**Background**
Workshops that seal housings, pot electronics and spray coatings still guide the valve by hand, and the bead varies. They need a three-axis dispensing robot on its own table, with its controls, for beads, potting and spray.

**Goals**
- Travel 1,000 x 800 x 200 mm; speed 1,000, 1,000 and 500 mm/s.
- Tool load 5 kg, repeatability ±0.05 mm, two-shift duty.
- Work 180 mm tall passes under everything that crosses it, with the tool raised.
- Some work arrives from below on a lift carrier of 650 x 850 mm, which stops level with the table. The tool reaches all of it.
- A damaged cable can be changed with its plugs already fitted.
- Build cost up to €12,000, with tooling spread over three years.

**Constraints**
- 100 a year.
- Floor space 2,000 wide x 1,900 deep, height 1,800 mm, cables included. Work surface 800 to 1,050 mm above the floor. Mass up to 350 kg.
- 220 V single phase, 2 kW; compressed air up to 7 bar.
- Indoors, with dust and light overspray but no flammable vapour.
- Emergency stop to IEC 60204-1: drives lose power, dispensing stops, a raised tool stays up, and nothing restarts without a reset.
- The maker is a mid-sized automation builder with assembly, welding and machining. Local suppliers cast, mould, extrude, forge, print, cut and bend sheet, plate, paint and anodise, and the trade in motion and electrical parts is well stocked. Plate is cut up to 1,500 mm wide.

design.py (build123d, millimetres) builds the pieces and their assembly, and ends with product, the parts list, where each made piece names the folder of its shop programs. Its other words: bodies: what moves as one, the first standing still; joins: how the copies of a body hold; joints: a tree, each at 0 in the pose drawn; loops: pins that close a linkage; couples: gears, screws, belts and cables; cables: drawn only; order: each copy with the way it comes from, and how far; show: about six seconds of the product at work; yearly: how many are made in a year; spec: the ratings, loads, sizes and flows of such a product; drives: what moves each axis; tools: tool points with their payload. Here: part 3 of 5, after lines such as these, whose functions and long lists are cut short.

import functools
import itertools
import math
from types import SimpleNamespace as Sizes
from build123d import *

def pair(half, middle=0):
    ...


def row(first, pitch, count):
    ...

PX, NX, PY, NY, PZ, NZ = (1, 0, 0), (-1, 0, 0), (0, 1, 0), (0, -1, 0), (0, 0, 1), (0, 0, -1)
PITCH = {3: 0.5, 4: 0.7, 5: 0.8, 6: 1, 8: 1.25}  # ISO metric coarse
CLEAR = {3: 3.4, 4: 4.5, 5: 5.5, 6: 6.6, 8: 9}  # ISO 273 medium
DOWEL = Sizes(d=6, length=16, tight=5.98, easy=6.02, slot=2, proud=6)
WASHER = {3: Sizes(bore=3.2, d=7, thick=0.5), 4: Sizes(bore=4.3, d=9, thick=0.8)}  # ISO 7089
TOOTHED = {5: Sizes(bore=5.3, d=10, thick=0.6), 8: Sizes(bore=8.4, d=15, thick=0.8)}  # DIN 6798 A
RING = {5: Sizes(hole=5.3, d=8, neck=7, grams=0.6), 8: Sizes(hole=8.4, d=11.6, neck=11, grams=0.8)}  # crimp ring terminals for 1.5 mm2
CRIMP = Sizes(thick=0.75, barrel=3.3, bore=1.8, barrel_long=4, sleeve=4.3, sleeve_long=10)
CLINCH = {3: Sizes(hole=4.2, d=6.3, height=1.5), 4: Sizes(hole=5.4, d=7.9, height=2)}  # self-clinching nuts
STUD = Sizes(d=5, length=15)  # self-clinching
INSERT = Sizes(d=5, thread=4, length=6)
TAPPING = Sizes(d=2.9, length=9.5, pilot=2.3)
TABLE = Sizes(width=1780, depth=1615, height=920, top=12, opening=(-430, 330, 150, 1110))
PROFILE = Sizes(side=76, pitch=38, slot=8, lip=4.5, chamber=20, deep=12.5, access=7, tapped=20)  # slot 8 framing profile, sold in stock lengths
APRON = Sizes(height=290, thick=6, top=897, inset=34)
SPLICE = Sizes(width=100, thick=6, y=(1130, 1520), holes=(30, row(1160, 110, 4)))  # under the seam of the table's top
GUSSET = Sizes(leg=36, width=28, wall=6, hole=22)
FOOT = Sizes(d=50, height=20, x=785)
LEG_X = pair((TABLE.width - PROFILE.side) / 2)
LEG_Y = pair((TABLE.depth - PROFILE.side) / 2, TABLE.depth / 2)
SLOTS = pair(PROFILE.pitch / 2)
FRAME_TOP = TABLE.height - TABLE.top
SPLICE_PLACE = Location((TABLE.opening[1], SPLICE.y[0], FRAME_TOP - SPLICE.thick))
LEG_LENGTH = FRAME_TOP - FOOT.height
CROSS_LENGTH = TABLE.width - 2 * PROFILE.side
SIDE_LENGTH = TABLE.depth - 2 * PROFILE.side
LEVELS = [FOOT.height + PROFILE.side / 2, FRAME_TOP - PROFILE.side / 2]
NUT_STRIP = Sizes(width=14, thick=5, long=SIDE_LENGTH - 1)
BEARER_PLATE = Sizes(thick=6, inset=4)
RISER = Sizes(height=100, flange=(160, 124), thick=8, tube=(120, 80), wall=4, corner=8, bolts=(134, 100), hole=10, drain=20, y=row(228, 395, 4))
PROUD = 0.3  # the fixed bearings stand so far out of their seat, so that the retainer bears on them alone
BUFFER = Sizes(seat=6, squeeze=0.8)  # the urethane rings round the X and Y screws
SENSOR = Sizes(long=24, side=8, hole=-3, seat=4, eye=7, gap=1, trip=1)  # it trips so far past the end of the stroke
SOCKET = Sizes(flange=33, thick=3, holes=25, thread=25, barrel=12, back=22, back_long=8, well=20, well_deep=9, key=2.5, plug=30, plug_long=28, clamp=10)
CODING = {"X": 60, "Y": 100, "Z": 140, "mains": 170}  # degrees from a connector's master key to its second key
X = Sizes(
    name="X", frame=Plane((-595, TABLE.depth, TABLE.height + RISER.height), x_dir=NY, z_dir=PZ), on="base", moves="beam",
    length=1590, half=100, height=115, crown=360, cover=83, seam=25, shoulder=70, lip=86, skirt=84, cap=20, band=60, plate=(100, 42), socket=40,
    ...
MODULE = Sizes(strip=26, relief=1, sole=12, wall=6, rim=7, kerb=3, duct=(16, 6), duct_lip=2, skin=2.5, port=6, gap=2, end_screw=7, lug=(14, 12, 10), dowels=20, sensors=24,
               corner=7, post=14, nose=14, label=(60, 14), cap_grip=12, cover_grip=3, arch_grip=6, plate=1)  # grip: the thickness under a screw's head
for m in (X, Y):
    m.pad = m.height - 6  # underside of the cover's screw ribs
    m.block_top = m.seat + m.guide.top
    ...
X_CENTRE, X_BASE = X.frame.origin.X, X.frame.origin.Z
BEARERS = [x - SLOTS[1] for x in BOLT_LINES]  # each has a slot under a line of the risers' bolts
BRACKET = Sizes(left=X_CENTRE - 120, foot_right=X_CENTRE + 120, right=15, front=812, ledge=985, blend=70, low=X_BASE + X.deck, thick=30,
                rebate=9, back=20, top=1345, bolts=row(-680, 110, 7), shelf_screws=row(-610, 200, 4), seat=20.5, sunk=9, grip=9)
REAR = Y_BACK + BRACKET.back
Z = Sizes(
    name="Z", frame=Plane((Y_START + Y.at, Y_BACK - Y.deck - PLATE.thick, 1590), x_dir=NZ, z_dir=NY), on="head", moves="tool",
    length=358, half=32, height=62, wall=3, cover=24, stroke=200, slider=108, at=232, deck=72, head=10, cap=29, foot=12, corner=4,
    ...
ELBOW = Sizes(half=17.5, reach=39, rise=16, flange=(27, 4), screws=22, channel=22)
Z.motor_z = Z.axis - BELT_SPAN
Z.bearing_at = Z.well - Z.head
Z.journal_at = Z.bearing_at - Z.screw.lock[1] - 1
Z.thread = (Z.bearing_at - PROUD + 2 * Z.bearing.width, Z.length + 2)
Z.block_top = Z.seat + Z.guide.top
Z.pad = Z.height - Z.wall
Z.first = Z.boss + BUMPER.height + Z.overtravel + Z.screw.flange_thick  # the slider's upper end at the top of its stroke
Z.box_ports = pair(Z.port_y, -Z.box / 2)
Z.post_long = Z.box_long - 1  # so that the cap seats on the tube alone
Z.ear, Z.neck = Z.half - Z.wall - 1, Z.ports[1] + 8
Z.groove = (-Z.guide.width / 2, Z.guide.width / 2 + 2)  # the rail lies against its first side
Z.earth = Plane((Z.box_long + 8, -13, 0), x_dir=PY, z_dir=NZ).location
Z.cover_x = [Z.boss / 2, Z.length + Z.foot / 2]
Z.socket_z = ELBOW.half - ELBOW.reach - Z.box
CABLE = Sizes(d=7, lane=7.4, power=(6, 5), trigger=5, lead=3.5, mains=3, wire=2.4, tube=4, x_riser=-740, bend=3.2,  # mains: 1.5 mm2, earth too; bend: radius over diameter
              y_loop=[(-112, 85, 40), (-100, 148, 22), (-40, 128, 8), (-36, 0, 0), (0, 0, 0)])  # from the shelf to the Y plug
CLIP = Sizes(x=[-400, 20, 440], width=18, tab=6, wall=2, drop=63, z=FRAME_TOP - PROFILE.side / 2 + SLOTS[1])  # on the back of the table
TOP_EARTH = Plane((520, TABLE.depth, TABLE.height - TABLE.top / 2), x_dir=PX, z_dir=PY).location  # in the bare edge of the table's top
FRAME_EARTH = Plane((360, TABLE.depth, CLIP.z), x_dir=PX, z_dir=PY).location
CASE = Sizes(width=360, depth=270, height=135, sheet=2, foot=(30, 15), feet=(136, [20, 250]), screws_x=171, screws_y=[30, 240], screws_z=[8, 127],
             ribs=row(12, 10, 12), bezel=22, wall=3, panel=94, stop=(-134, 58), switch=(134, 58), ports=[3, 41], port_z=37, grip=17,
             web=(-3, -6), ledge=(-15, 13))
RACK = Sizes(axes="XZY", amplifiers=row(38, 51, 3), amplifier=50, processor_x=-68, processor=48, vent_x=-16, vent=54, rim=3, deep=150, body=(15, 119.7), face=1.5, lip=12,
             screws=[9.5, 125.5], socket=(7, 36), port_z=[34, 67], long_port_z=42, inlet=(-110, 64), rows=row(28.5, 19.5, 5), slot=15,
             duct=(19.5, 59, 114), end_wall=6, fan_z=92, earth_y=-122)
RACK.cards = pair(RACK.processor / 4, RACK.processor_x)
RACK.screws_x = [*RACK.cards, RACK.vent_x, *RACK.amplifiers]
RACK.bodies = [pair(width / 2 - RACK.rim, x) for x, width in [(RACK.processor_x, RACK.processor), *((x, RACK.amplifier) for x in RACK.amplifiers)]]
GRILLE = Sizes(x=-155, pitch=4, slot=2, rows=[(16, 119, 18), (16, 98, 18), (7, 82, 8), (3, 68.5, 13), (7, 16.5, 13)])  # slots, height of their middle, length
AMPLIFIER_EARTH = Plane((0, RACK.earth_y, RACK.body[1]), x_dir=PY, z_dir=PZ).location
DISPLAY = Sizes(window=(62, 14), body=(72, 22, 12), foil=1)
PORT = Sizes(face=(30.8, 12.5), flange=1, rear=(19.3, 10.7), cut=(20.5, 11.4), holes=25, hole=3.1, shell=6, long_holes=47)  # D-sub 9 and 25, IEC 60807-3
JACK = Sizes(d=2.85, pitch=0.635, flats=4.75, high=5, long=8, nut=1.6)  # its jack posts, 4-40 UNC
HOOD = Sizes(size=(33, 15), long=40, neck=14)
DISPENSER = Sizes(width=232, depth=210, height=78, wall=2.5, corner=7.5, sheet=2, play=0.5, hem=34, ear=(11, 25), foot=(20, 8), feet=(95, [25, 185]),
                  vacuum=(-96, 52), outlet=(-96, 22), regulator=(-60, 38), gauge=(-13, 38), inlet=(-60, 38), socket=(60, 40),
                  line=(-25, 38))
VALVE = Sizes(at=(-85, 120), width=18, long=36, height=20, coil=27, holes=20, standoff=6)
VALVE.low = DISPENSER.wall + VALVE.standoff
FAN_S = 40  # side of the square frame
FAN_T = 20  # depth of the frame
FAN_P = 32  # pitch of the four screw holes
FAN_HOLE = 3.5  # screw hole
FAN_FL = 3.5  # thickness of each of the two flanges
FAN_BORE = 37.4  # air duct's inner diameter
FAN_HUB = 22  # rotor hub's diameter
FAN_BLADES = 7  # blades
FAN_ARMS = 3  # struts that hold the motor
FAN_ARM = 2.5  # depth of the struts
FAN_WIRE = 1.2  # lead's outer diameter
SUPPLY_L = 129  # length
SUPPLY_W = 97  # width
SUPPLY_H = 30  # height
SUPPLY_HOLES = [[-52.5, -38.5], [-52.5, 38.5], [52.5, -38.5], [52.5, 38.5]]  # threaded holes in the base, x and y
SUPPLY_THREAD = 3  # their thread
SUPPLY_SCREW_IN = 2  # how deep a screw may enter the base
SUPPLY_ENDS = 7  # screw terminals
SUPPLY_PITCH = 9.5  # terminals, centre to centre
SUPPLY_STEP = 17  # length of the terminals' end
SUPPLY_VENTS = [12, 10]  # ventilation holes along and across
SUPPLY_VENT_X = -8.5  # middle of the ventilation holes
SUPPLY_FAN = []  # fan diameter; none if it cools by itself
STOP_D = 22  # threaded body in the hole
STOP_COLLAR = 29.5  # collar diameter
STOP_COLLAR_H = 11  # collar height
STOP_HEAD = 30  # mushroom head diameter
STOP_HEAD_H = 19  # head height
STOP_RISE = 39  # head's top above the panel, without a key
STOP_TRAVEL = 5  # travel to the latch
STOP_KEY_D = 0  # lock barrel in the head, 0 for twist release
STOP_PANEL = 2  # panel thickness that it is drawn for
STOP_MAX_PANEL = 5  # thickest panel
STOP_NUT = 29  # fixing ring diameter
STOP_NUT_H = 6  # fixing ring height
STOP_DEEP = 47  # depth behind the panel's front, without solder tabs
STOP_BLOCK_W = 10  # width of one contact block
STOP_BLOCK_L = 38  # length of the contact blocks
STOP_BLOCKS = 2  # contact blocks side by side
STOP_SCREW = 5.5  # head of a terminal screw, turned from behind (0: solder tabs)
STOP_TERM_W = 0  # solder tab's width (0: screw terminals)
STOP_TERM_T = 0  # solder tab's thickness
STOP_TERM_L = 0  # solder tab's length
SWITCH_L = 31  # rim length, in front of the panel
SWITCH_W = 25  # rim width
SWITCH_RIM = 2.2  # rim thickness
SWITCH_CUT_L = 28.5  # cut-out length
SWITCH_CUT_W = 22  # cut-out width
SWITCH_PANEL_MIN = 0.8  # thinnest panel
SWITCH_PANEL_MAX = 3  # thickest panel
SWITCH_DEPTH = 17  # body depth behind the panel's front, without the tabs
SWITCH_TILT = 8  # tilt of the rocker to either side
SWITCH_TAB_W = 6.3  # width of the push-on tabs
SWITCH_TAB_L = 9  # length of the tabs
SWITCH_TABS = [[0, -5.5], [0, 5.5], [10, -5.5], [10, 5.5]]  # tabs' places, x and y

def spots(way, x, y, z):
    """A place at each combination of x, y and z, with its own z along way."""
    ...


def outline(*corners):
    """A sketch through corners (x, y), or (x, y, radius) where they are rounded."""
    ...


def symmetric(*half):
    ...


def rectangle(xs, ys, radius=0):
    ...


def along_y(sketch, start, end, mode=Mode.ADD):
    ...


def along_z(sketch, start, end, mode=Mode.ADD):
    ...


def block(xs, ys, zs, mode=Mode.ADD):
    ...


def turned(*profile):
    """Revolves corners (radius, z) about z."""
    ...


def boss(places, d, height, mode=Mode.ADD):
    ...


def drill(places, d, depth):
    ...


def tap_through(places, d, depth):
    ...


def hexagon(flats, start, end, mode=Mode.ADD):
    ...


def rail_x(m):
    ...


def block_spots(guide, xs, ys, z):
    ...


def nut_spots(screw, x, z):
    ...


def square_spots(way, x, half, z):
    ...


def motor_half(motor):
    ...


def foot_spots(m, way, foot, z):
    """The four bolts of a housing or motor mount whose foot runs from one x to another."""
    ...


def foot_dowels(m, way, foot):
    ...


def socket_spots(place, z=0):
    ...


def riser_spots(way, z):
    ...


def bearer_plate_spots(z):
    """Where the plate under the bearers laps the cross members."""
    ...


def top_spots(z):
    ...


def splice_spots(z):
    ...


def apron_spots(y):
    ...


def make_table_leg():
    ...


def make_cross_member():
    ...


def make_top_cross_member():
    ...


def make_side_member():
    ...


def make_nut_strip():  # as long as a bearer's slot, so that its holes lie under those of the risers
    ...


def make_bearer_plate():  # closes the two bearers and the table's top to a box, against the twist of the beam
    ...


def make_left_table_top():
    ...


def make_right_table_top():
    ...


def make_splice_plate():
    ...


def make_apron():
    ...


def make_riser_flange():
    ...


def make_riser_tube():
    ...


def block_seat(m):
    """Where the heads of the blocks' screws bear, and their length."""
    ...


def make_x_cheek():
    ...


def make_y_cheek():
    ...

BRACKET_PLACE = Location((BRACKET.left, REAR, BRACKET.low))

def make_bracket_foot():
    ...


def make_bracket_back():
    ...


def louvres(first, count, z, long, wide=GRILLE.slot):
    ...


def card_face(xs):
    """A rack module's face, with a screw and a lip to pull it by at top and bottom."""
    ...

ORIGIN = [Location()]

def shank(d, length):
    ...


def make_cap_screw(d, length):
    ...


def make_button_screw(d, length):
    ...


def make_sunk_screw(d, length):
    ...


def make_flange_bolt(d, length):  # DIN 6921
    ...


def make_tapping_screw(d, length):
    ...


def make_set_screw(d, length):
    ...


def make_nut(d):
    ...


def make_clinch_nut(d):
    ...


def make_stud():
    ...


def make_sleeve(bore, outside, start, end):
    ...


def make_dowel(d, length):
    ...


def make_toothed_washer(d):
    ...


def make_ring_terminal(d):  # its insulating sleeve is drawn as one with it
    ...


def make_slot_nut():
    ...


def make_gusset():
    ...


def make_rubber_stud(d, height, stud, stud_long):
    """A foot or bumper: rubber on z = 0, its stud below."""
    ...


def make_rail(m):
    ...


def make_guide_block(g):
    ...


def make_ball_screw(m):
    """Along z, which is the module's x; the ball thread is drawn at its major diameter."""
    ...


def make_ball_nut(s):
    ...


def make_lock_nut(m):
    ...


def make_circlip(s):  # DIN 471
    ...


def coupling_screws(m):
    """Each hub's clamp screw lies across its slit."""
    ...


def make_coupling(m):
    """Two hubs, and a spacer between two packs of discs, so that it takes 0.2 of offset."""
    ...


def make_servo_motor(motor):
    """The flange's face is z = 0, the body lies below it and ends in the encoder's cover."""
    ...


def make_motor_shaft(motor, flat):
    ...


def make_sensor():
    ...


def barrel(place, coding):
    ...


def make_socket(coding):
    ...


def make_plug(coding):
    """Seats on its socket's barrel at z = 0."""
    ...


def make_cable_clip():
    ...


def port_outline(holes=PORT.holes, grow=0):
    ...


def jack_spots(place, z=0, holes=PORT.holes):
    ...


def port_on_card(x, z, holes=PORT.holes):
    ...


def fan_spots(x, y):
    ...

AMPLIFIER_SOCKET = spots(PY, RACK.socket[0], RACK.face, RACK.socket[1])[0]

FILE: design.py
def make_amplifier(coding):
    """Its face lies on the controller's back at y = 0. A fan on its inner end blows through the heat sink's duct and out of the face."""
    (half, low, high), inside = RACK.duct, RACK.end_wall - RACK.deep
    with BuildPart() as module:
        card_face(pair(RACK.amplifier / 2))
        block(pair(RACK.amplifier / 2 - RACK.rim), (-RACK.deep, 0), RACK.body)
        block(pair(half), (inside, 0), (low, high), Mode.SUBTRACT)  # the fins aren't drawn
        drill(spots(NY, 0, -RACK.deep, RACK.fan_z), FAN_BORE, RACK.end_wall)
        tap_through(fan_spots(0, -RACK.deep), 3, RACK.end_wall)
        tap_through([AMPLIFIER_EARTH], STUD.d, RACK.body[1] - high)
        for z in RACK.rows[2:]:
            along_y(louvres(-4.5 * GRILLE.pitch, 10, z, RACK.slot, 2.5), 0, RACK.face, Mode.SUBTRACT)
        barrel(AMPLIFIER_SOCKET, coding)
        port_on_card(-17, RACK.socket[1])
    return module.part


def make_motion_controller():
    """Two cards side by side: the processor with its lamps and serial ports, and the inputs and outputs."""
    first, second = pair(RACK.processor / 4)
    with BuildPart() as module:
        block(pair(RACK.processor / 2 - RACK.rim), (-RACK.deep, 0), RACK.body)
        for x in (first, second):
            card_face(pair(RACK.processor / 4 - 0.25, x))
        for z in RACK.port_z:
            port_on_card(first, z)
        port_on_card(second, RACK.long_port_z, PORT.long_holes)
        boss(spots(PY, first + 3, RACK.face, row(94, 6, 4)) + spots(PY, second + 3, RACK.face, row(106, 6, 2)), 3, 1)
    return module.part


def make_keypad(keypad):
    with BuildPart() as foil:
        with BuildSketch():
            RectangleRounded(*keypad.size, 2)
            with Locations(keypad.window):
                Rectangle(*DISPLAY.window, mode=Mode.SUBTRACT)
        extrude(amount=DISPLAY.foil)
    return foil.part


def make_key():
    with BuildPart() as key:
        extrude(rectangle(pair(4.75), pair(4.75), 3.5), amount=1)
    return key.part


def make_display():
    with BuildPart() as display:
        block(pair(DISPLAY.body[0] / 2), pair(DISPLAY.body[1] / 2), (-DISPLAY.body[2], 0))
        block(pair(DISPLAY.window[0] / 2), pair(DISPLAY.window[1] / 2), (0, DISPLAY.foil / 2))
    return display.part


def make_port():
    with BuildPart() as port:
        along_z(rectangle(*(pair(side / 2) for side in PORT.face), 1), 0, PORT.flange)
        along_z(port_outline(), 0, PORT.flange + PORT.shell)
        along_z(rectangle(*(pair(side / 2) for side in PORT.rear), 2), -11, 0)
        drill(jack_spots(Location(), PORT.flange), PORT.hole, PORT.flange)
    return port.part


def make_jack_post():
    with BuildPart() as post:
        hexagon(JACK.flats, 0, JACK.high)
        turned(*shank(JACK.d, JACK.long), (JACK.d / 2, 0), (0, 0))
        tap_through(spots(PZ, 0, 0, JACK.high), JACK.d, JACK.high - 1)
    return post.part


def make_jack_nut():
    with BuildPart() as nut:
        hexagon(JACK.flats, 0, JACK.nut)
        boss(ORIGIN, JACK.d, JACK.nut, Mode.SUBTRACT)
    return nut.part


def make_trigger_plug():
    """Seats on its port's jack posts."""
    (wide, thick), end = HOOD.size, JACK.high + HOOD.long
    with BuildPart() as plug:
        along_y(symmetric((wide / 2, JACK.high), (wide / 2, end - 22, 3), (HOOD.neck / 2, end - 8, 3), (HOOD.neck / 2, end)), *pair(thick / 2))
        along_z(port_outline(grow=0.7), 1, JACK.high)
        along_z(port_outline(grow=0.1), 0, PORT.shell + 0.2, Mode.SUBTRACT)
        boss(jack_spots(Location(), 1.5), JACK.d, JACK.high)  # its lock screws turn as sold, and are drawn as one with the hood
        drill(spots(PZ, 0, 0, end), CABLE.trigger, SOCKET.clamp)
    return plug.part


def make_panel_nut(d):
    with BuildPart() as nut:
        hexagon(d + 5, 0, 4)
        boss(ORIGIN, d + 7, 4, Mode.INTERSECT)
        boss(ORIGIN, d, 4, Mode.SUBTRACT)
    return nut.part


def make_bulkhead(height, bore):
    """A knob, air fitting or small socket with an M12 neck."""
    with BuildPart() as unit:
        turned((bore / 2, -24), (5, -24), (5, -10), (6, -10), (6, 0), (8.5, 0), (8.5, 3), (6.5, 3), (6.5, height, 1), (bore / 2, height))
    return unit.part


def make_regulator():
    with BuildPart() as regulator:
        block(pair(20), pair(20), (-45, -DISPENSER.sheet))
        turned((0, -DISPENSER.sheet), (15, -DISPENSER.sheet), (15, 6), (14, 6), (13, 28, 2), (0, 28))
        with Locations((0, 0, 20)), PolarLocations(14.5, 10):
            Cylinder(2, 18, mode=Mode.SUBTRACT)
    return regulator.part


def make_gauge():
    with BuildPart() as gauge:
        turned((0, -32), (5, -32), (5, -22), (19, -22), (19, -10), (20, -10), (20, 0), (22, 0), (22, 5, 1.5), (19.5, 5), (19.5, 2), (0, 2))
        with Locations((0, 0, 2)), PolarLocations(16.5, 11, start_angle=-45, angular_range=270, endpoint=True):
            Box(4, 0.7, 0.8, mode=Mode.SUBTRACT)
        along_z(outline((3, 5), (-11, -11), (5, 3)), 2, 3)
        for x in pair(DISPENSER.ear[0]):  # two ears keep the dial upright
            along_z(rectangle(pair(3.5, x), (18.5, DISPENSER.ear[1] + 3.5), 3), 0, 1)
            drill(spots(PZ, x, DISPENSER.ear[1], 1), CLEAR[3], 1)
    return gauge.part


def make_valve():
    with BuildPart() as valve:
        block(pair(VALVE.width / 2), pair(VALVE.long / 2), (0, VALVE.height))
        along_y(rectangle(pair(8), (1, 17), 3), VALVE.long / 2, VALVE.long / 2 + VALVE.coil)
        drill(spots(PZ, 0, pair(VALVE.holes / 2), VALVE.height), CLEAR[3], VALVE.height)
    return valve.part


def make_fan_frame():
    with BuildPart() as frame:
        with BuildSketch(Plane.XY, Plane.XY.offset(FAN_T - FAN_FL)):
            RectangleRounded(FAN_S, FAN_S, (FAN_S - FAN_P) * 0.42)
        extrude(amount=FAN_FL)
        with Locations((0, 0, FAN_T / 2)):
            Cylinder(FAN_S / 2 - 0.2, FAN_T)
            Cylinder(FAN_BORE / 2, FAN_T, mode=Mode.SUBTRACT)
        with Locations((0, 0, FAN_ARM / 2)):
            Cylinder(FAN_HUB / 2, FAN_ARM)  # motor's base, with the circuit board inside
        reach = (FAN_BORE + 1 - FAN_HUB) / 2 + 1
        for k in range(FAN_ARMS):
            with Locations(Location((0, 0, 0), (0, 0, 360 / FAN_ARMS * k - 90)) * Location((FAN_HUB / 2 - 1 + reach / 2, 0, FAN_ARM / 2))):
                Box(reach, 2 * FAN_WIRE + 1.4, FAN_ARM)
        with Locations(*[(x, y, FAN_T / 2) for x in (-FAN_P / 2, FAN_P / 2) for y in (-FAN_P / 2, FAN_P / 2)]):
            Cylinder(FAN_HOLE / 2, FAN_T, mode=Mode.SUBTRACT)
        with Locations((0, -FAN_HUB / 2 + 1 - FAN_S / 2, FAN_WIRE / 2)):
            Box(2 * FAN_WIRE + 0.1, FAN_S, FAN_WIRE + 0.1, mode=Mode.SUBTRACT)  # the leads' channel, out through the flange
    return frame.part


def make_fan_rotor():
    low, high = FAN_ARM + 0.4, FAN_T - 0.5
    tall, tip = high - low - 0.8, FAN_BORE / 2 - 0.012 * FAN_S - 0.1
    with BuildPart() as blade:
        for r, lean in ((FAN_HUB / 2 - 0.6, 48), (tip + 2, 28)):
            c, s = math.cos(math.radians(lean)), math.sin(math.radians(lean))
            half = tall / s / 2 * 0.94
            with BuildSketch(Plane((r, 0, (low + high) / 2), (0, c, s), (1, 0, 0))):
                with BuildLine():
                    ThreePointArc((-half, 0), (0, half * 0.14 + 0.5 + FAN_S / 150), (half, 0))
                    ThreePointArc((half, 0), (0, half * 0.14), (-half, 0))
                make_face()
        loft()
        with Locations((0, 0, (low + high) / 2)):
            Cylinder(tip, high - low, mode=Mode.INTERSECT)
    with BuildPart() as rotor:
        with Locations((0, 0, (low + high) / 2)):
            Cylinder(FAN_HUB / 2, high - low)
        fillet(rotor.edges().group_by(Axis.Z)[-1], FAN_HUB * 0.04)
        for k in range(FAN_BLADES):
            add(blade.part.rotate(Axis.Z, 360 / FAN_BLADES * k))
    return rotor.part

def make_supply_supply():
    edge = SUPPLY_L / 2 - SUPPLY_STEP  # the cover ends here, the terminals begin
    side = -SUPPLY_W / 2 + 3 + SUPPLY_ENDS * SUPPLY_PITCH / 2  # middle of the terminals
    low = Align.CENTER, Align.CENTER, Align.MIN
    with BuildPart() as supply:
        with Locations((-SUPPLY_STEP / 2, 0, 0)):
            Box(SUPPLY_L - SUPPLY_STEP, SUPPLY_W, SUPPLY_H, align=low)
        Box(SUPPLY_L, SUPPLY_W, 1.5, align=low)
        with Locations((edge + SUPPLY_STEP / 2 - 1, side, 0)):
            Box(SUPPLY_STEP - 2, SUPPLY_ENDS * SUPPLY_PITCH + 1.5, SUPPLY_H - 13, align=low)
        with Locations(*[(edge + SUPPLY_STEP / 2 - 1, side + (k - SUPPLY_ENDS / 2) * SUPPLY_PITCH, 0) for k in range(SUPPLY_ENDS + 1)]):
            Box(SUPPLY_STEP - 2, 1.5, SUPPLY_H - 5, align=low)
        with Locations(*[(edge + SUPPLY_STEP / 2, side + (k + 0.5 - SUPPLY_ENDS / 2) * SUPPLY_PITCH, SUPPLY_H - 13) for k in range(SUPPLY_ENDS)]):
            Cylinder(SUPPLY_PITCH * 0.35, 2.5, align=low)  # terminal screws
        with Locations(*[(edge + SUPPLY_STEP / 2, side + (k + 0.5 - SUPPLY_ENDS / 2) * SUPPLY_PITCH, SUPPLY_H - 10.5) for k in range(SUPPLY_ENDS)]):
            Box(SUPPLY_PITCH * 0.6, 1, 1.6, mode=Mode.SUBTRACT)
        with Locations(Location((edge, SUPPLY_W / 2 - 5, SUPPLY_H / 2), (0, 90, 0))):
            Cylinder(2.5, 4, align=low)  # trims the output voltage
        with Locations((SUPPLY_VENT_X, 0, SUPPLY_H)):
            with GridLocations(8, 8, *SUPPLY_VENTS):
                Cylinder(2.5, 2, mode=Mode.SUBTRACT)
        for fan in SUPPLY_FAN:
            with BuildSketch(Plane.XY.offset(SUPPLY_H)):
                with Locations((-SUPPLY_L / 2 + fan / 2 + 8, 0)):
                    for r in (1, 0.78, 0.56):
                        Circle(r * fan / 2)
                        Circle(r * fan / 2 - 4, mode=Mode.SUBTRACT)
                    Rectangle(fan, 3, mode=Mode.SUBTRACT)
                    Rectangle(3, fan, mode=Mode.SUBTRACT)
            extrude(amount=-1, mode=Mode.SUBTRACT)
        with Locations(*[(x, y, 0) for x, y in SUPPLY_HOLES]):
            Cylinder(SUPPLY_THREAD / 2, SUPPLY_SCREW_IN, align=low, mode=Mode.SUBTRACT)
    return supply.part


def make_supply_terminal_cover():
    edge = SUPPLY_L / 2 - SUPPLY_STEP
    with BuildPart() as cover:
        with Locations((edge + 0.3, -SUPPLY_W / 2 + 3 + SUPPLY_ENDS * SUPPLY_PITCH / 2, SUPPLY_H - 0.5)):
            Box(SUPPLY_STEP - 0.3, SUPPLY_ENDS * SUPPLY_PITCH + 1.5, 1.2, align=(Align.MIN, Align.CENTER, Align.MAX))
        with Locations((SUPPLY_L / 2, -SUPPLY_W / 2 + 3 + SUPPLY_ENDS * SUPPLY_PITCH / 2, SUPPLY_H - 0.5)):
            Box(1.2, SUPPLY_ENDS * SUPPLY_PITCH + 1.5, 7, align=(Align.MAX, Align.CENTER, Align.MAX))
    return cover.part


def make_stop_body():
    with BuildPart() as body:
        Cylinder(STOP_COLLAR / 2, STOP_COLLAR_H, align=(Align.CENTER, Align.CENTER, Align.MIN))
        fillet(body.edges().group_by(Axis.Z)[-1], 1.2)
        Cylinder(STOP_D / 2, STOP_MAX_PANEL + STOP_NUT_H + 2, rotation=(180, 0, 0), align=(Align.CENTER, Align.CENTER, Align.MIN))
        with Locations((0, 0, STOP_COLLAR_H)):
            Cylinder(0.41 * STOP_D + 0.15, 2 * STOP_TRAVEL + 2, mode=Mode.SUBTRACT)  # the head's stem slides here
    return body.part


def make_stop_head():
    with BuildPart() as head:
        with Locations((0, 0, STOP_RISE - STOP_HEAD_H / 2)):
            Cylinder(STOP_HEAD / 2, STOP_HEAD_H)
        fillet(head.edges().group_by(Axis.Z)[-1], 0.5 * STOP_HEAD_H)
        fillet(head.edges().group_by(Axis.Z)[0], 1.5)
        with Locations((0, 0, STOP_COLLAR_H - 0.8)):
            Cylinder(0.41 * STOP_D, STOP_RISE - STOP_COLLAR_H - 2, align=(Align.CENTER, Align.CENTER, Align.MIN))
        if STOP_KEY_D:
            with Locations((0, 0, STOP_RISE - 1)):
                Cylinder(STOP_KEY_D / 2, 5, align=(Align.CENTER, Align.CENTER, Align.MIN))
            with Locations((0, 0, STOP_RISE + 4)):
                Box(2, 0.55 * STOP_KEY_D, 6, mode=Mode.SUBTRACT)  # keyway
        else:
            with BuildSketch(Plane.XY.offset(STOP_RISE)):  # arrows that show the way to turn
                for a in (0, 120, 240):
                    SlotArc(CenterArc((0, 0), 0.19 * STOP_HEAD, a, 60), 0.035 * STOP_HEAD)
                    with Locations(Location((0.19 * STOP_HEAD * math.cos(math.radians(a)), 0.19 * STOP_HEAD * math.sin(math.radians(a)), 0), (0, 0, a + 30))):
                        RegularPolygon(0.07 * STOP_HEAD, 3)
            extrude(amount=-0.7, mode=Mode.SUBTRACT)
    return head.part


def make_stop_nut():
    with BuildPart() as nut:
        with Locations((0, 0, -STOP_PANEL - STOP_NUT_H / 2)):
            Cylinder(STOP_NUT / 2, STOP_NUT_H)
            with PolarLocations(STOP_NUT / 2, 12):
                Cylinder(0.05 * STOP_NUT, STOP_NUT_H, mode=Mode.SUBTRACT)
            Cylinder(STOP_D / 2, STOP_NUT_H, mode=Mode.SUBTRACT)
    return nut.part


def make_stop_contacts():
    top = -STOP_MAX_PANEL - STOP_NUT_H - 2
    with BuildPart() as contacts:
        with Locations((0, 0, top - 3)):
            Box(STOP_COLLAR, STOP_COLLAR, 6)  # coupling on the body's end
        fillet(contacts.edges().filter_by(Axis.Z), 2)
        with Locations((0, 0, (top - 6 - STOP_DEEP) / 2)):
            with GridLocations(STOP_BLOCK_W, 0, STOP_BLOCKS, 1):
                Box(STOP_BLOCK_W - 0.3, STOP_BLOCK_L, STOP_DEEP + top - 6)
        if STOP_SCREW:
            with GridLocations(STOP_BLOCK_W, STOP_BLOCK_L, STOP_BLOCKS, 2):
                with Locations((0, 0, 8 - STOP_DEEP)):
                    Box(4.5, 12, 4.5, mode=Mode.SUBTRACT)  # the wire goes in at the block's end
            with GridLocations(STOP_BLOCK_W, STOP_BLOCK_L - 10, STOP_BLOCKS, 2):
                with Locations((0, 0, -STOP_DEEP)):
                    Cylinder(STOP_SCREW / 2 + 0.5, 6, mode=Mode.SUBTRACT)
                with Locations((0, 0, 2.2 - STOP_DEEP)):
                    Cylinder(STOP_SCREW / 2, 2.4)  # terminal screw, sunk
                with Locations((0, 0, 1 - STOP_DEEP)):
                    Box(STOP_SCREW, 1, 1.6, mode=Mode.SUBTRACT)
        else:
            with Locations((0, 0, -STOP_DEEP - STOP_TERM_L / 2)):
                with GridLocations(STOP_BLOCK_W, STOP_BLOCK_L - 1.6 * STOP_TERM_W, STOP_BLOCKS, 2):
                    Box(STOP_TERM_W, STOP_TERM_T, STOP_TERM_L)
    return contacts.part


def make_switch_housing():
    with BuildPart() as housing:
        with Locations((0, 0, SWITCH_RIM / 2)):
            Box(SWITCH_L, SWITCH_W, SWITCH_RIM)
        fillet(housing.edges().filter_by(Axis.Z), 1)
        chamfer(housing.faces().sort_by(Axis.Z)[-1].edges(), 0.5)
        with Locations((0, 0, -SWITCH_DEPTH / 2)):
            Box(SWITCH_CUT_L - 0.3, SWITCH_CUT_W - 0.3, SWITCH_DEPTH)
        with BuildSketch(Plane.XZ):  # snap wedges at both ends; their slopes take every panel thickness
            end = SWITCH_CUT_L / 2
            Polygon((end - 0.2, -SWITCH_PANEL_MIN), (end + 0.1, -SWITCH_PANEL_MIN), (end + 0.6, -SWITCH_PANEL_MAX), (end - 0.2, -SWITCH_DEPTH * 0.65), align=None)
            mirror(about=Plane.YZ)
        extrude(amount=SWITCH_CUT_W * 0.22, both=True)
        with Locations((0, 0, -2.5 - SWITCH_L / 10)):  # well for the rocker
            Box(SWITCH_CUT_L - 2.3, SWITCH_CUT_W - 1.7, SWITCH_L, align=(Align.CENTER, Align.CENTER, Align.MIN), mode=Mode.SUBTRACT)
        with Locations(Location((0, 0, SWITCH_RIM / 2), (90, 0, 0))):
            Cylinder(0.65, SWITCH_CUT_W - 0.8, mode=Mode.SUBTRACT)  # the rocker's pivots snap in here
        with Locations(*[(x, y, -SWITCH_DEPTH - SWITCH_TAB_L / 2) for x, y in SWITCH_TABS]):
            Box(0.8, SWITCH_TAB_W, SWITCH_TAB_L)
        with Locations(*[Location((x, y, -SWITCH_DEPTH - SWITCH_TAB_L * 0.6), (0, 90, 0)) for x, y in SWITCH_TABS]):
            Cylinder(SWITCH_TAB_W / 7, 2, mode=Mode.SUBTRACT)
    return housing.part


def make_switch_rocker():
    r, slope = SWITCH_CUT_L / 2 - 1.3, math.tan(math.radians(SWITCH_TILT))
    top = SWITCH_RIM / 2 + 0.3  # height of the V's bottom above the pivot
    with BuildPart() as level:
        with BuildSketch(Plane.XZ):
            Circle(r)
            Polygon((0, top), (r, top + r * slope), (r, -2), (-r, -2), (-r, top + r * slope), align=None, mode=Mode.INTERSECT)
        extrude(amount=SWITCH_CUT_W / 2 - 1, both=True)
        with Locations(Location((0, 0, 0), (90, 0, 0))):
            Cylinder(0.6, SWITCH_CUT_W - 0.9)
        with BuildSketch(Plane(Location((0.55 * r, 0, top + 0.55 * r * slope), (0, -SWITCH_TILT, 0)))):
            Rectangle(r * 0.4, 0.6)  # I: on
        extrude(amount=-0.2, mode=Mode.SUBTRACT)
        with BuildSketch(Plane(Location((-0.55 * r, 0, top + 0.55 * r * slope), (0, SWITCH_TILT, 0)))):
            Circle(r * 0.2)  # O: off
            Circle(r * 0.2 - 0.5, mode=Mode.SUBTRACT)
        extrude(amount=-0.2, mode=Mode.SUBTRACT)
    with BuildPart() as rocker:
        with Locations(Location((0, 0, SWITCH_RIM / 2), (0, -SWITCH_TILT, 0))):
            add(level.part)
    return rocker.part


# ================================================================ the list of parts, and how each goes in
PIECES, MAKERS, PLACES, BODIES, JOINS = {}, {}, {}, {"base": []}, []
PROFILE_ALLOY, PLATE_ALLOY, SHEET_ALLOY = "aluminium 6063-T6", "aluminium 6061-T6", "aluminium 5052-H32"
ANODISED, CASE_GREY, TEAL, BLACK = "satin aluminium", "#cfcec6 paint", "#17658a paint", "#1b1c22 plastic"
SCREWS = {"Cap screw": ("ISO4762 M", make_cap_screw), "Button screw": ("ISO7380 M", make_button_screw), "Countersunk screw": ("ISO10642 M", make_sunk_screw),
          "Set screw": ("ISO4026 M", make_set_screw), "Tapping screw": ("TAPPING ", make_tapping_screw)}


def listed(name, maker, entry, body, places):
    """Adds copies of a piece to a body, and gives their names."""
    PIECES[name], MAKERS[name] = entry, maker
    names = []
    for place in places if isinstance(places, list) else [places]:
        PLACES.setdefault(name, []).append(place)
        names.append(f"{name}-{len(PLACES[name])}")
    BODIES.setdefault(body, []).extend(names)
    return names


def made(maker, material, finish, body, places):
    folder = maker.__name__.removeprefix("make_")
    return listed(folder.replace("_", " ").capitalize(), maker, {"folder": folder, "material": material, "finish": finish}, body, places)


def bought(name, sold_as, maker, body, places, **facts):
    return listed(name, functools.partial(*maker), {"bought": sold_as, **facts}, body, places)


def thread(places, d, start, end, male=False, pitch=None):
    return [{"male": male, "d": d, "pitch": pitch or PITCH[d], "from": point(p, 0, 0, start), "to": point(p, 0, 0, end)} for p in places]


def point(place, x=0, y=0, z=0):
    return [round(v, 4) for v in (place * Location((x, y, z))).position]


def direction(place, way=PZ):
    return [round(v, 6) for v in (place * Location(way)).position - place.position]


def at(frame, places):
    return [frame * p for p in places]


def put(names, way=None, travel=60):
    return [{"put": names, "from": way, "travel": travel} if way else {"put": names}]


def group(name, steps, way=None, travel=60):
    return [{"group": name, "steps": steps}, *put(["@" + name], way, travel)]


def along_own_axes(names, travel, way=PZ):
    """Steps that bring each copy in along its own z."""
    steps = {}
    for name in names:
        piece, number = name.rsplit("-", 1)
        steps.setdefault(tuple(direction(PLACES[piece][int(number) - 1], way)), []).append(name)
    return [step for way, copies in steps.items() for step in put(copies, list(way), travel)]


def screws(kind, d, length, body, places, travel=0):
    # On the three axes, screws that go into metal get a medium thread locker, which isn't listed as a join
    standard, maker = SCREWS[kind]
    size = f"{d}x{length}"
    return along_own_axes(bought(f"{kind} {standard.split(' ')[1]}{size}", standard + size, (maker, d, length), body, places), travel or length + 2)


def washered_screws(kind, d, length, body, places):
    size = WASHER[d]
    washers = bought(f"Washer M{d}", f"ISO7089 M{d}", (make_sleeve, size.bore, size.d, 0, size.thick), body, places)
    return [*along_own_axes(washers, 5), *screws(kind, d, length, body, [p * Pos(0, 0, size.thick) for p in places])]


def lock_nuts(d, body, places):
    return along_own_axes(bought(f"Lock nut M{d}", f"ISO7040 M{d}", (make_nut, d), body, places), 14)


def clinch_nuts(d, sheet, places):
    nuts = bought(f"Clinch nut M{d}", f"CLINCH M{d}", (make_clinch_nut, d), "base", places)
    JOINS.extend([nut, sheet, "press"] for nut in nuts)  # clinched: the sheet flows into a groove under a knurl
    return along_own_axes(nuts, 5)


def standoffs(length, sheet, places):
    posts = bought(f"Clinch standoff M3x{length}", f"STANDOFF M3x{length}", (make_sleeve, 3, CLINCH[3].hole, 0, length), "base", places)
    JOINS.extend([post, sheet, "press"] for post in posts)  # clinched under a flush head
    return put(posts, NZ, 12)


def dowels(size, holder, body, places, length=0, proud=0):
    """Pins that are pressed into the holder, and stand proud of each place."""
    length, proud = length or size.length, proud or size.proud
    names = bought(f"Dowel pin {size.d}x{length}", f"ISO2338 {size.d}x{length}", (make_dowel, size.d, length), body, [p * Pos(0, 0, proud - length) for p in places])
    JOINS.extend([pin, holder, "press"] for pin in names)
    return along_own_axes(names, length + 4)


def earth_rings(body, place, wires=1, d=STUD.d):
    """A toothed washer that bites through to the metal, and one ring terminal along x or two back to back."""
    washer = bought(f"Toothed washer M{d}", f"serrated lock washer DIN 6798 A, M{d}, stainless", (make_toothed_washer, d), body, place, material="stainless steel", finish="steel")
    rings = bought(f"Ring terminal M{d}", f"crimp ring terminal M{d}, red, 0.5-1.5 mm2", (make_ring_terminal, d), body, [ring_place(place, k, d) for k in range(wires)],
                   material="copper, tinned", finish="tin", grams=RING[d].grams)
    return [step for name in washer + rings for step in along_own_axes([name], STUD.length)]


def earth_screw(body, place, wires=1, d=STUD.d, length=10):
    return [*earth_rings(body, place, wires, d), *screws("Button screw", d, length, body, ring_place(place, wires, d))]


def earth_point(sheet, place, wires=1):
    """A stud in a sheet, on a spot that is left bare."""
    (stud,) = bought("Earth stud", f"STUD M{STUD.d}x{STUD.length}", (make_stud,), "base", place * Pos(0, 0, -CASE.sheet))
    JOINS.append([stud, sheet, "press"])  # clinched under a flush head
    return [*along_own_axes([stud], STUD.length + 2, NZ), *earth_rings("base", place, wires), *lock_nuts(STUD.d, "base", ring_place(place, wires) * Rot(0, 0, 30))]


def ring_place(place, k, d=STUD.d):
    return place * Location((0, 0, TOOTHED[d].thick + k * CRIMP.thick), (0, 0, 180 * k))


def flange_bolts(length, places):
    return along_own_axes(bought(f"Flange bolt M8x{length}", f"hex flange bolt M8 x {length}, class 8.8, zinc plated, DIN 6921", (make_flange_bolt, 8, length), "base", places,
                                 material="steel", finish="zinc steel", threads=thread(ORIGIN, 8, 0, -length, male=True)), length + 2)


def rubbers(name, kind, sizes, body, places):
    d, height, stud, stud_long = sizes  # the stud is steel, bonded in, and drawn as one with the rubber
    return along_own_axes(bought(name, f"{kind} with stud {d} x {height}, M{stud} x {stud_long}", (make_rubber_stud, *sizes), body, places, finish="black rubber",
                                 material="polyurethane rubber" if "urethane" in kind else "rubber", threads=thread(ORIGIN, stud, 0, -stud_long, male=True)), stud_long + 2)


def bearing(b, paired, m, place):
    """The outer ring stays with the axis' body, the inner ring turns with its screw."""
    size, kind = (b.pair, "sealed (2RS) angular contact ball bearing") if paired else (b.single, "BEARING")
    facts = {"material": "bearing steel", "finish": "steel"} if paired else {}
    # Balls, cage and seals are drawn as part of the outer ring
    return (bought(f"Bearing {size} outer ring", f"{kind} {size}", (make_sleeve, b.ring + 0.1, b.outside, 0, b.width), m.on, place, **facts)
            + bought(f"Bearing {size} inner ring", f"{kind} {size}", (make_sleeve, b.bore, b.ring, 0, b.width), f"{m.name} screw", place, **facts))


def guide_way(m, y, blocks):
    g, frame = m.guide, m.frame.location
    sold_as = f"profile rail and carriage {g.name}, standard, {m.rail_long} long, {g.kn} kN"
    steel = {"material": "bearing steel", "finish": "ground steel"}
    rail = bought(f"{m.name} rail", sold_as, (make_rail, m), m.on, frame * Pos(m.middle, y, m.seat), grams=round(g.rail_grams * m.rail_long), **steel)
    riders = bought(f"{m.name} guide block", sold_as, (make_guide_block, g), m.moves, [frame * Location((x, y, m.seat), (0, 0, turn)) for x, turn in zip(blocks, (180, 0))],
                    grams=g.block_grams, threads=thread(block_spots(g, [0], [0], g.top), g.screw, 0, -g.deep), **steel)
    return [*put(rail, direction(frame), 80),
            *screws("Cap screw", g.screw, m.rail_screw, m.on, at(frame, spots(PZ, rail_x(m), y, m.seat + g.height - g.sink))),
            *put(riders, direction(frame, PX), m.length)]


def ball_screw(m, nut_at):
    s, frame, (start, end) = m.screw, m.frame.location, m.thread
    sold_as = f"ball screw and nut {s.d} x {s.lead}, thread {end - start:.0f} long"
    threads = thread(ORIGIN, s.d, start, end, True, s.lead) + thread(ORIGIN, m.bearing.bore, m.journal_at, m.bearing_at + 1, True, 1)
    return (bought(f"{m.name} ball screw", sold_as, (make_ball_screw, m), f"{m.name} screw", at(frame, spots(PX, 0, 0, m.axis)), material="bearing steel", finish="bright steel", threads=threads)
            + bought(f"{m.name} ball nut", sold_as, (make_ball_nut, s), m.moves, frame * Pos(nut_at, 0, m.axis), material="bearing steel", finish="grey steel", grams=s.nut_grams,
                     threads=thread(spots(PX, -s.flange_thick, 0, 0), s.d, 0, s.nut_long, pitch=s.lead)))


def fixed_end(m, make_retainer, screw):
    """A pair of angular contact bearings: the retainer clamps their outer rings, the lock nut their inner rings."""
    b, frame, rings = m.bearing, m.frame.location, m.bearing_at - PROUD
    back = direction(frame, NX)
    face = at(frame, spots(NX, rings, 0, m.axis))
    return [*(step for x in (b.width, 0) for step in put(bearing(b, True, m, at(frame, spots(PX, rings + x, 0, m.axis))), back, 80)),
            *put(made(make_retainer, "mild steel S235", "blackened steel", m.on, face), back),
            *screws("Cap screw", screw, 2 * screw + 2, m.on, at(frame, square_spots(NX, rings - screw, m.retainer, m.axis))),
            *put(bought(f"{m.name} lock nut", f"slotted bearing lock nut M{b.bore} x 1, self-locking", (make_lock_nut, m), f"{m.name} screw", face, material="steel",
                        finish="blackened steel", threads=thread(ORIGIN, b.bore, 0, m.screw.lock[1], pitch=1)), back)]


def servo(m, place, rotor):
    motor = m.motor
    sold_as = f"AC servo motor {motor.watts} W, 200 V, {motor.torque} N m, 3000 rpm{', high inertia' * (m is X)}, with 17-bit absolute encoder{motor.brake}"
    return (bought(f"{m.name} servo motor", sold_as, (make_servo_motor, motor), m.on, place, material="aluminium", finish="black paint", grams=motor.grams)
            + bought(f"{m.name} motor shaft", sold_as, (make_motor_shaft, motor, m is Z), rotor, place, material="steel", finish="steel"))


def limit_sensors(m, places):
    """In X and Y they look up at the nut bracket, in Z sideways at the guide blocks."""
    name, face = ("Z limit sensor", "side") if m is Z else ("Limit sensor", "top")
    sensors = bought(name, f"inductive proximity limit sensor 8 x 8 x 24, {face} sensing, 24 V 15 mA, range 2.5 mm", (make_sensor,), m.on, places, material="PBT",
                     finish="#d9a514 plastic", grams=15)
    return [*along_own_axes(sensors, 400, PX if m is Z else PZ), *screws("Cap screw", 3, 12, m.on, [p * Pos(SENSOR.hole, 0, SENSOR.seat) for p in places], 70)]


CONTACTS = "3 power contacts and leading earth, 400 V 20 A, and 12 signal contacts behind a barrier"
MAINS_CONTACTS = "2 contacts and leading earth, 250 V 16 A"


def socket(m):
    place = socket_place(m)
    names = bought(f"{m.name} flange socket", f"circular connector, plastic flange socket, keyed at {CODING[m.name]} degrees, {CONTACTS}", (make_socket, m.name), m.on, place,
                   material="PA6-GF30", finish=BLACK, grams=25, threads=BARREL_THREAD)
    return [*along_own_axes(names, 20), *screws("Tapping screw", TAPPING.d, TAPPING.length, m.on, socket_spots(place, SOCKET.thick))]


def plug(name, coding, body, place, contacts=CONTACTS):
    return along_own_axes(bought(name, f"circular plastic cable plug with cord clamp, keyed at {CODING[coding]} degrees, {contacts}", (make_plug, coding), body, place,
                                 material="PA6-GF30", finish=BLACK, grams=35, threads=thread(ORIGIN, SOCKET.thread, -8, 0, pitch=1.5)), 20)


BARREL_THREAD = thread(ORIGIN, SOCKET.thread, SOCKET.thick, SOCKET.thick + SOCKET.barrel, True, 1.5)
ON_SOCKET = Pos(0, 0, SOCKET.thick + SOCKET.barrel)


def slot_nuts(places, name="Slot nut", kind="T-slot nut for profile"):
    """Each place lies on the profile's face, with x along the slot."""
    names = bought(name, f"{kind}, slot 8, M8, steel", (make_slot_nut,), "base", [p * Pos(0, 0, -PROFILE.lip) for p in places], material="mild steel",
                   finish="zinc steel", threads=thread(ORIGIN, 8, 1.2, -6.4))
    return dict(zip(names, places))


def on_face(origin, slot, normal):
    return Plane(origin, x_dir=slot, z_dir=normal).location


def build_frame(nuts):
    """Each member has four screws in each end, whose heads slide into the slots of a leg or cross member; they are tightened through its access holes."""
    half = PROFILE.side / 2

    def profile(maker, length, place, way=None, strips=()):
        """Takes its nuts and screws, and is then set up."""
        (name,) = made(maker, PROFILE_ALLOY, ANODISED, "base", place)
        local = {nut: (place.inverse() * p * Pos(0, 0, -1)).position for nut, p in nuts.items()}
        own = [nut for nut, p in local.items() if max(abs(p.X), abs(p.Y)) < half and 0 < p.Z < length]
        steps = [*put([name]), *put([*own, *strips], direction(place), length)]
        if maker is not make_table_leg:
            steps += screws("Button screw", 8, 20, "base", at(place, spots(NZ, SLOTS, SLOTS, -PROFILE.lip) + spots(PZ, SLOTS, SLOTS, length + PROFILE.lip)))
        return group(name.lower().replace("-", " "), steps, way, 400)

    def leg(x, y, way=None):
        return profile(make_table_leg, LEG_LENGTH, *spots(PZ, x, y, FOOT.height), way)

    def cross(maker, y, z, way=None):
        return profile(maker, CROSS_LENGTH, *spots(PX, -CROSS_LENGTH / 2, y, z), way)

    def side(x, z, way, strips=()):
        return profile(make_side_member, SIDE_LENGTH, *spots(PY, x, PROFILE.side, z), way, strips)

    def bearer(x):
        places = spots(PZ, x + SLOTS[1], TABLE.depth / 2, pair(half - PROFILE.lip - NUT_STRIP.thick / 2, upper))
        return side(x, upper, NX, made(make_nut_strip, "steel C45", "zinc steel", "base", places))

    (left, right), (front, rear), (lower, upper) = LEG_X, LEG_Y, LEVELS
    return [*leg(left, front), *side(left, lower, NZ), *leg(left, rear, PZ),
            *(step for y in LEG_Y for step in (*cross(make_cross_member, y, lower, NZ), *leg(right, y, PZ))),
            *side(right, lower, NZ), *side(left, upper, PZ), *side(right, upper, PZ),
            *group("bearers", [*cross(make_top_cross_member, front, upper), *(step for x in reversed(BEARERS) for step in bearer(x)), *cross(make_top_cross_member, rear, upper, PX)], PZ, 100)]


def build_table():
    half, under = PROFILE.side / 2, FRAME_TOP - PROFILE.side
    apron = Pos(0, 0, APRON.top - APRON.height / 2)
    feet = spots(NZ, pair(FOOT.x), [LEG_Y[0] + SLOTS[1], LEG_Y[1] + SLOTS[0]], FOOT.height)
    gussets = []  # a gusset's x runs along the member that it carries, its z along the leg
    for (x, to_x), (y, to_y), (z, up) in itertools.product(*(zip(ends, (1, -1)) for ends in (LEG_X, LEG_Y, LEVELS))):
        for slot in SLOTS if up > 0 else SLOTS[1:]:
            gussets.append(on_face((x + to_x * half, y + to_y * slot, z + up * half), (to_x, 0, 0), (0, 0, up)))
            gussets.append(on_face((x + to_x * slot, y + to_y * half, z + up * half), (0, to_y, 0), (0, 0, up)))
    sole, heel = on_face((GUSSET.hole, 0, 0), PX, PZ), on_face((0, 0, GUSSET.hole), PZ, PX)
    clips = spots(PY, CLIP.x, TABLE.depth, CLIP.z)
    nuts = slot_nuts([*(g * p for g in gussets for p in (sole, heel)), *feet, *clips, *bearer_plate_spots(under), *(p * Rot(0, 0, 90) for p in at(apron, apron_spots(0)))])
    nuts |= slot_nuts([FRAME_EARTH], "Earthing slot nut", "earthing T-slot nut with points that pierce the anodising")
    return [*build_frame(nuts),
            *along_own_axes(bought("Corner gusset", "die-cast corner bracket 36 x 36 x 28 for slot 8 profile", (make_gusset,), "base", gussets, material="aluminium", finish=ANODISED), 20, (1, 0, 1)),
            *(step for g in gussets for p in (sole, heel) for step in screws("Button screw", 8, 16, "base", g * p * Pos(0, 0, GUSSET.wall), 60)),
            *put(made(make_bearer_plate, PLATE_ALLOY, "brushed aluminium", "base", Pos(0, 0, under - BEARER_PLATE.thick)), NZ),
            *screws("Button screw", 8, 16, "base", riser_spots(NZ, under - BEARER_PLATE.thick) + bearer_plate_spots(under - BEARER_PLATE.thick)),
            *rubbers("Table foot", "rubber foot", (FOOT.d, FOOT.height, 8, 11), "base", feet),
            *put(bought("Cable clip", "cable holder for slot 8 profile, seven cables of 7", (make_cable_clip,), "base", clips, material="PA6", finish=BLACK), PY),
            *screws("Button screw", 8, 16, "base", [clip * Pos(0, 0, CLIP.tab) for clip in clips]),
            *earth_screw("base", FRAME_EARTH, d=8, length=12),
            *put(made(make_apron, PLATE_ALLOY, "#939396 brushed aluminium", "base", apron), NY),
            *screws("Button screw", 8, 16, "base", at(apron, apron_spots(-APRON.thick))),
            *(step for top in (make_left_table_top, make_right_table_top) for step in put(made(top, PLATE_ALLOY, "brushed aluminium", "base", Pos(0, 0, FRAME_TOP)), PZ)),
            *screws("Countersunk screw", 8, 25, "base", top_spots(TABLE.height)),
            *earth_screw("base", TOP_EARTH, 2),
            *put(made(make_splice_plate, PLATE_ALLOY, "brushed aluminium", "base", SPLICE_PLACE), NZ, 100),
            *screws("Button screw", 4, 12, "base", splice_spots(FRAME_TOP - SPLICE.thick))]


def build_risers():
    steps = []
    for number, y in enumerate(RISER.y, 1):
        low, high = made(make_riser_flange, "mild steel S235", "zinc steel", "base", spots(NZ, X_CENTRE, y, TABLE.height + RISER.thick) + spots(PZ, X_CENTRE, y, X_BASE - RISER.thick))
        (tube,) = made(make_riser_tube, "mild steel S235", "zinc steel", "base", Pos(X_CENTRE, y, TABLE.height + RISER.thick))
        JOINS.extend([[tube, low, "weld"], [tube, high, "weld"]])  # MIG fillets all round
        steps += group(f"riser {number}", [*put([low]), *put([tube], PZ), *put([high], PZ)], NZ)
    return [*steps, *flange_bolts(20, riser_spots(NZ, X_BASE - RISER.thick))]


def socket_place(m):
    return m.frame.location * spots(NX, *((Z.box_long - ELBOW.rise, 0, Z.socket_z) if m is Z else (-m.cap, 0, m.socket)))[0]


def build_module(m):
    frame, spindle, s = m.frame.location, f"{m.name} screw", m.screw
    up, ahead, back = (direction(frame, way) for way in (PZ, PX, NX))
    nut_at, about = m.at - m.bracket[0] / 2, Rot(0, 0, 180)
    far_end = frame * Pos(m.length, 0, 0) * about

    def maker(name):
        return globals()[f"make_{m.name.lower()}_{name}"]

    def steel(name, body, x):
        return made(maker(name), "steel C45", "blackened steel", body, frame * Pos(x, 0, 0))

    def cap_screws(d, length, body, places):
        return screws("Cap screw", d, length, body, at(frame, places))

    def cap(name, place, way):
        (shell,) = made(maker(name), "PA12", BLACK, m.on, place)
        inserts = bought("Threaded insert", f"INSERT M{INSERT.thread}x{INSERT.length}", (make_sleeve, INSERT.thread, INSERT.d, -INSERT.length, 0), m.on,
                         at(place, spots(PZ, MODULE.end_screw, pair(m.cover_holes), m.pad)))
        JOINS.extend([insert, shell, "press"] for insert in inserts)  # knurled, and pressed in hot
        return [*group(shell.lower()[:-2], [*put([shell]), *put(inserts, up, 10)], way),
                *screws("Cap screw", 4, 20, m.on, at(place, spots(NX, -MODULE.cap_grip, pair(m.half - MODULE.port), m.ports)))]

    screw, nut = ball_screw(m, nut_at)
    motor, shaft = servo(m, at(frame, spots(PX, m.motor_at, 0, m.axis)), spindle)
    floating = bearing(m.bearing, False, m, at(frame, spots(PX, m.thread[1], 0, m.axis)))
    (clip,) = bought(f"{m.name} circlip", f"shaft circlip DIN 471 {m.bearing.bore} x {s.groove[1]}, groove {s.groove[0]} x {s.groove[1] + 0.1:g}", (make_circlip, s), spindle,
                     at(frame, spots(PX, m.thread[1] + m.bearing.width, 0, m.axis)), material="spring steel", finish="blackened steel", flexible=True)
    (coupling,) = bought(f"{m.name} coupling", f"clamping double-disc coupling {m.coupling}, bores {m.motor.shaft} and {s.end}, {4 * m.motor.torque:g} N m", (make_coupling, m), spindle,
                         frame * Pos(0, 0, m.axis), material="aluminium", finish="aluminium", threads=thread(coupling_screws(m), 4, -5.75, -16))
    (plate,) = made(maker("name_plate"), SHEET_ALLOY, ANODISED, m.on, at(far_end, spots(NX, MODULE.plate - m.cap, 0, m.socket)))
    # The journal of a floating bearing is ground to k5, and drawn at its nominal size
    JOINS.extend([[clip, screw, "snap"], [floating[1], screw, "press"], [coupling, screw, "clamp"], [coupling, shaft, "clamp"], [plate, f"{m.name} end cap-1", "glue"]])
    outside, bore, long = m.buffer
    buffers = bought(f"{m.name} bumper", f"urethane bumper ring {outside} x {bore} x {long}, 90 Shore A", (make_sleeve, bore, outside, -BUFFER.seat, long - BUFFER.seat), m.on,
                     at(frame, spots(PX, m.bearing_at + m.housing, 0, m.axis) + spots(NX, m.floating_at, 0, m.axis)), material="polyurethane rubber", finish="black rubber")

    def housing(name, x, buffer, way):
        (shell,) = steel(name, m.on, x)
        JOINS.append([buffer, shell, "press"])
        return group(shell.lower()[:-2], [*put([shell]), *along_own_axes([buffer], 10)], way, 160)

    spindle_steps = [
        *put([screw, nut]),
        *put(steel("nut_bracket", m.moves, nut_at), ahead, m.length),
        *cap_screws(s.bolt, 20, m.moves, nut_spots(s, nut_at - s.flange_thick, m.axis)),
        *housing("fixed_housing", m.bearing_at, buffers[0], back),
        *fixed_end(m, maker("retainer"), 4),
        *put([coupling], back),
        *housing("floating_housing", m.floating_at, buffers[1], ahead),
        *put(floating, ahead), *put([clip], ahead, 10)]
    (body,) = made(maker("body"), PROFILE_ALLOY, ANODISED, m.on, frame)
    (slide,) = made(maker("carriage"), PLATE_ALLOY, ANODISED, m.moves, frame * Pos(m.at, 0, 0))
    mount_bolts, *housing_bolts = (foot_spots(m, PZ, foot, m.floor + m.foot) for foot in m.feet)
    return [
        *put([body]), *dowels(DOWEL, body, m.on, [frame * p for foot in m.feet for p in foot_dowels(m, PZ, foot)]),
        *(step for y in pair(m.rails) for step in guide_way(m, y, pair(m.blocks, m.at))),
        *limit_sensors(m, at(frame, spots(PZ, m.sensor_x, MODULE.sensors, m.floor))),
        *put(made(maker("motor_mount"), PLATE_ALLOY, "aluminium", m.on, frame * Pos(m.motor_at, 0, 0)), up),
        *cap_screws(m.bolt, m.foot_screw, m.on, mount_bolts),
        *group(f"{m.name} spindle", spindle_steps, up, 120),
        *cap_screws(m.bolt, m.foot_screw, m.on, sum(housing_bolts, [])),
        *put([motor, shaft], back, 220),
        *cap_screws(m.motor.bolt, 16, m.on, square_spots(NX, m.motor_at - m.motor.flange, motor_half(m.motor), m.axis)),
        *earth_screw(m.on, frame * m.earth),
        *cap_screws(4, 12, spindle, at(Pos(0, 0, m.axis), coupling_screws(m))),
        *put([slide], up),
        *cap_screws(m.guide.screw, block_seat(m)[1], m.moves, block_spots(m.guide, pair(m.blocks, m.at), pair(m.rails), block_seat(m)[0])),
        *cap_screws(m.bolt, 16, m.moves, spots(PZ, [nut_at + x for x in m.bracket_holes[0]], pair(m.bracket_holes[1]), m.arch[1] + MODULE.arch_grip)),
        *along_own_axes(made(maker("side_cover"), PROFILE_ALLOY, ANODISED, m.on, [frame * Pos(m.length / 2, m.half, 0), frame * Pos(m.length / 2, -m.half, 0) * about]), 30, PY),
        *cap("motor_cap", frame, back), *socket(m),
        *cap("end_cap", far_end, ahead), *put([plate], ahead, 10),
        *put(made(maker("top_cover"), PROFILE_ALLOY, ANODISED, m.on, frame), up),
        *screws("Button screw", 4, 10, m.on, at(frame, spots(PZ, m.cover_x, pair(m.cover_holes), m.pad + MODULE.cover_grip)))]

def cheeks(m):
    """A pin in each wing of the carriage goes through the cheek into the next axis' plate, and squares it."""
    middle = m.frame.location * Pos(m.at, 0, 0)
    return [*dowels(DOWEL, f"{m.name} carriage-1", m.moves, at(middle, spots(PZ, 0, pair(m.wing_holes), m.wing_z[0])), m.wing_pin, m.wing_pin),
            *along_own_axes(made(make_x_cheek if m is X else make_y_cheek, PLATE_ALLOY, ANODISED, m.moves, [middle, middle * Rot(0, 0, 180)]), 50)]


def build_bracket():
    return [*put(made(make_bracket_foot, PLATE_ALLOY, ANODISED, "beam", BRACKET_PLACE)),
            *put(made(make_bracket_back, PLATE_ALLOY, ANODISED, "beam", BRACKET_PLACE), PZ),
            *screws("Cap screw", 8, 30, "beam", spots(NZ, BRACKET.bolts, REAR - BRACKET.back / 2, BRACKET.low + BRACKET.sunk))]
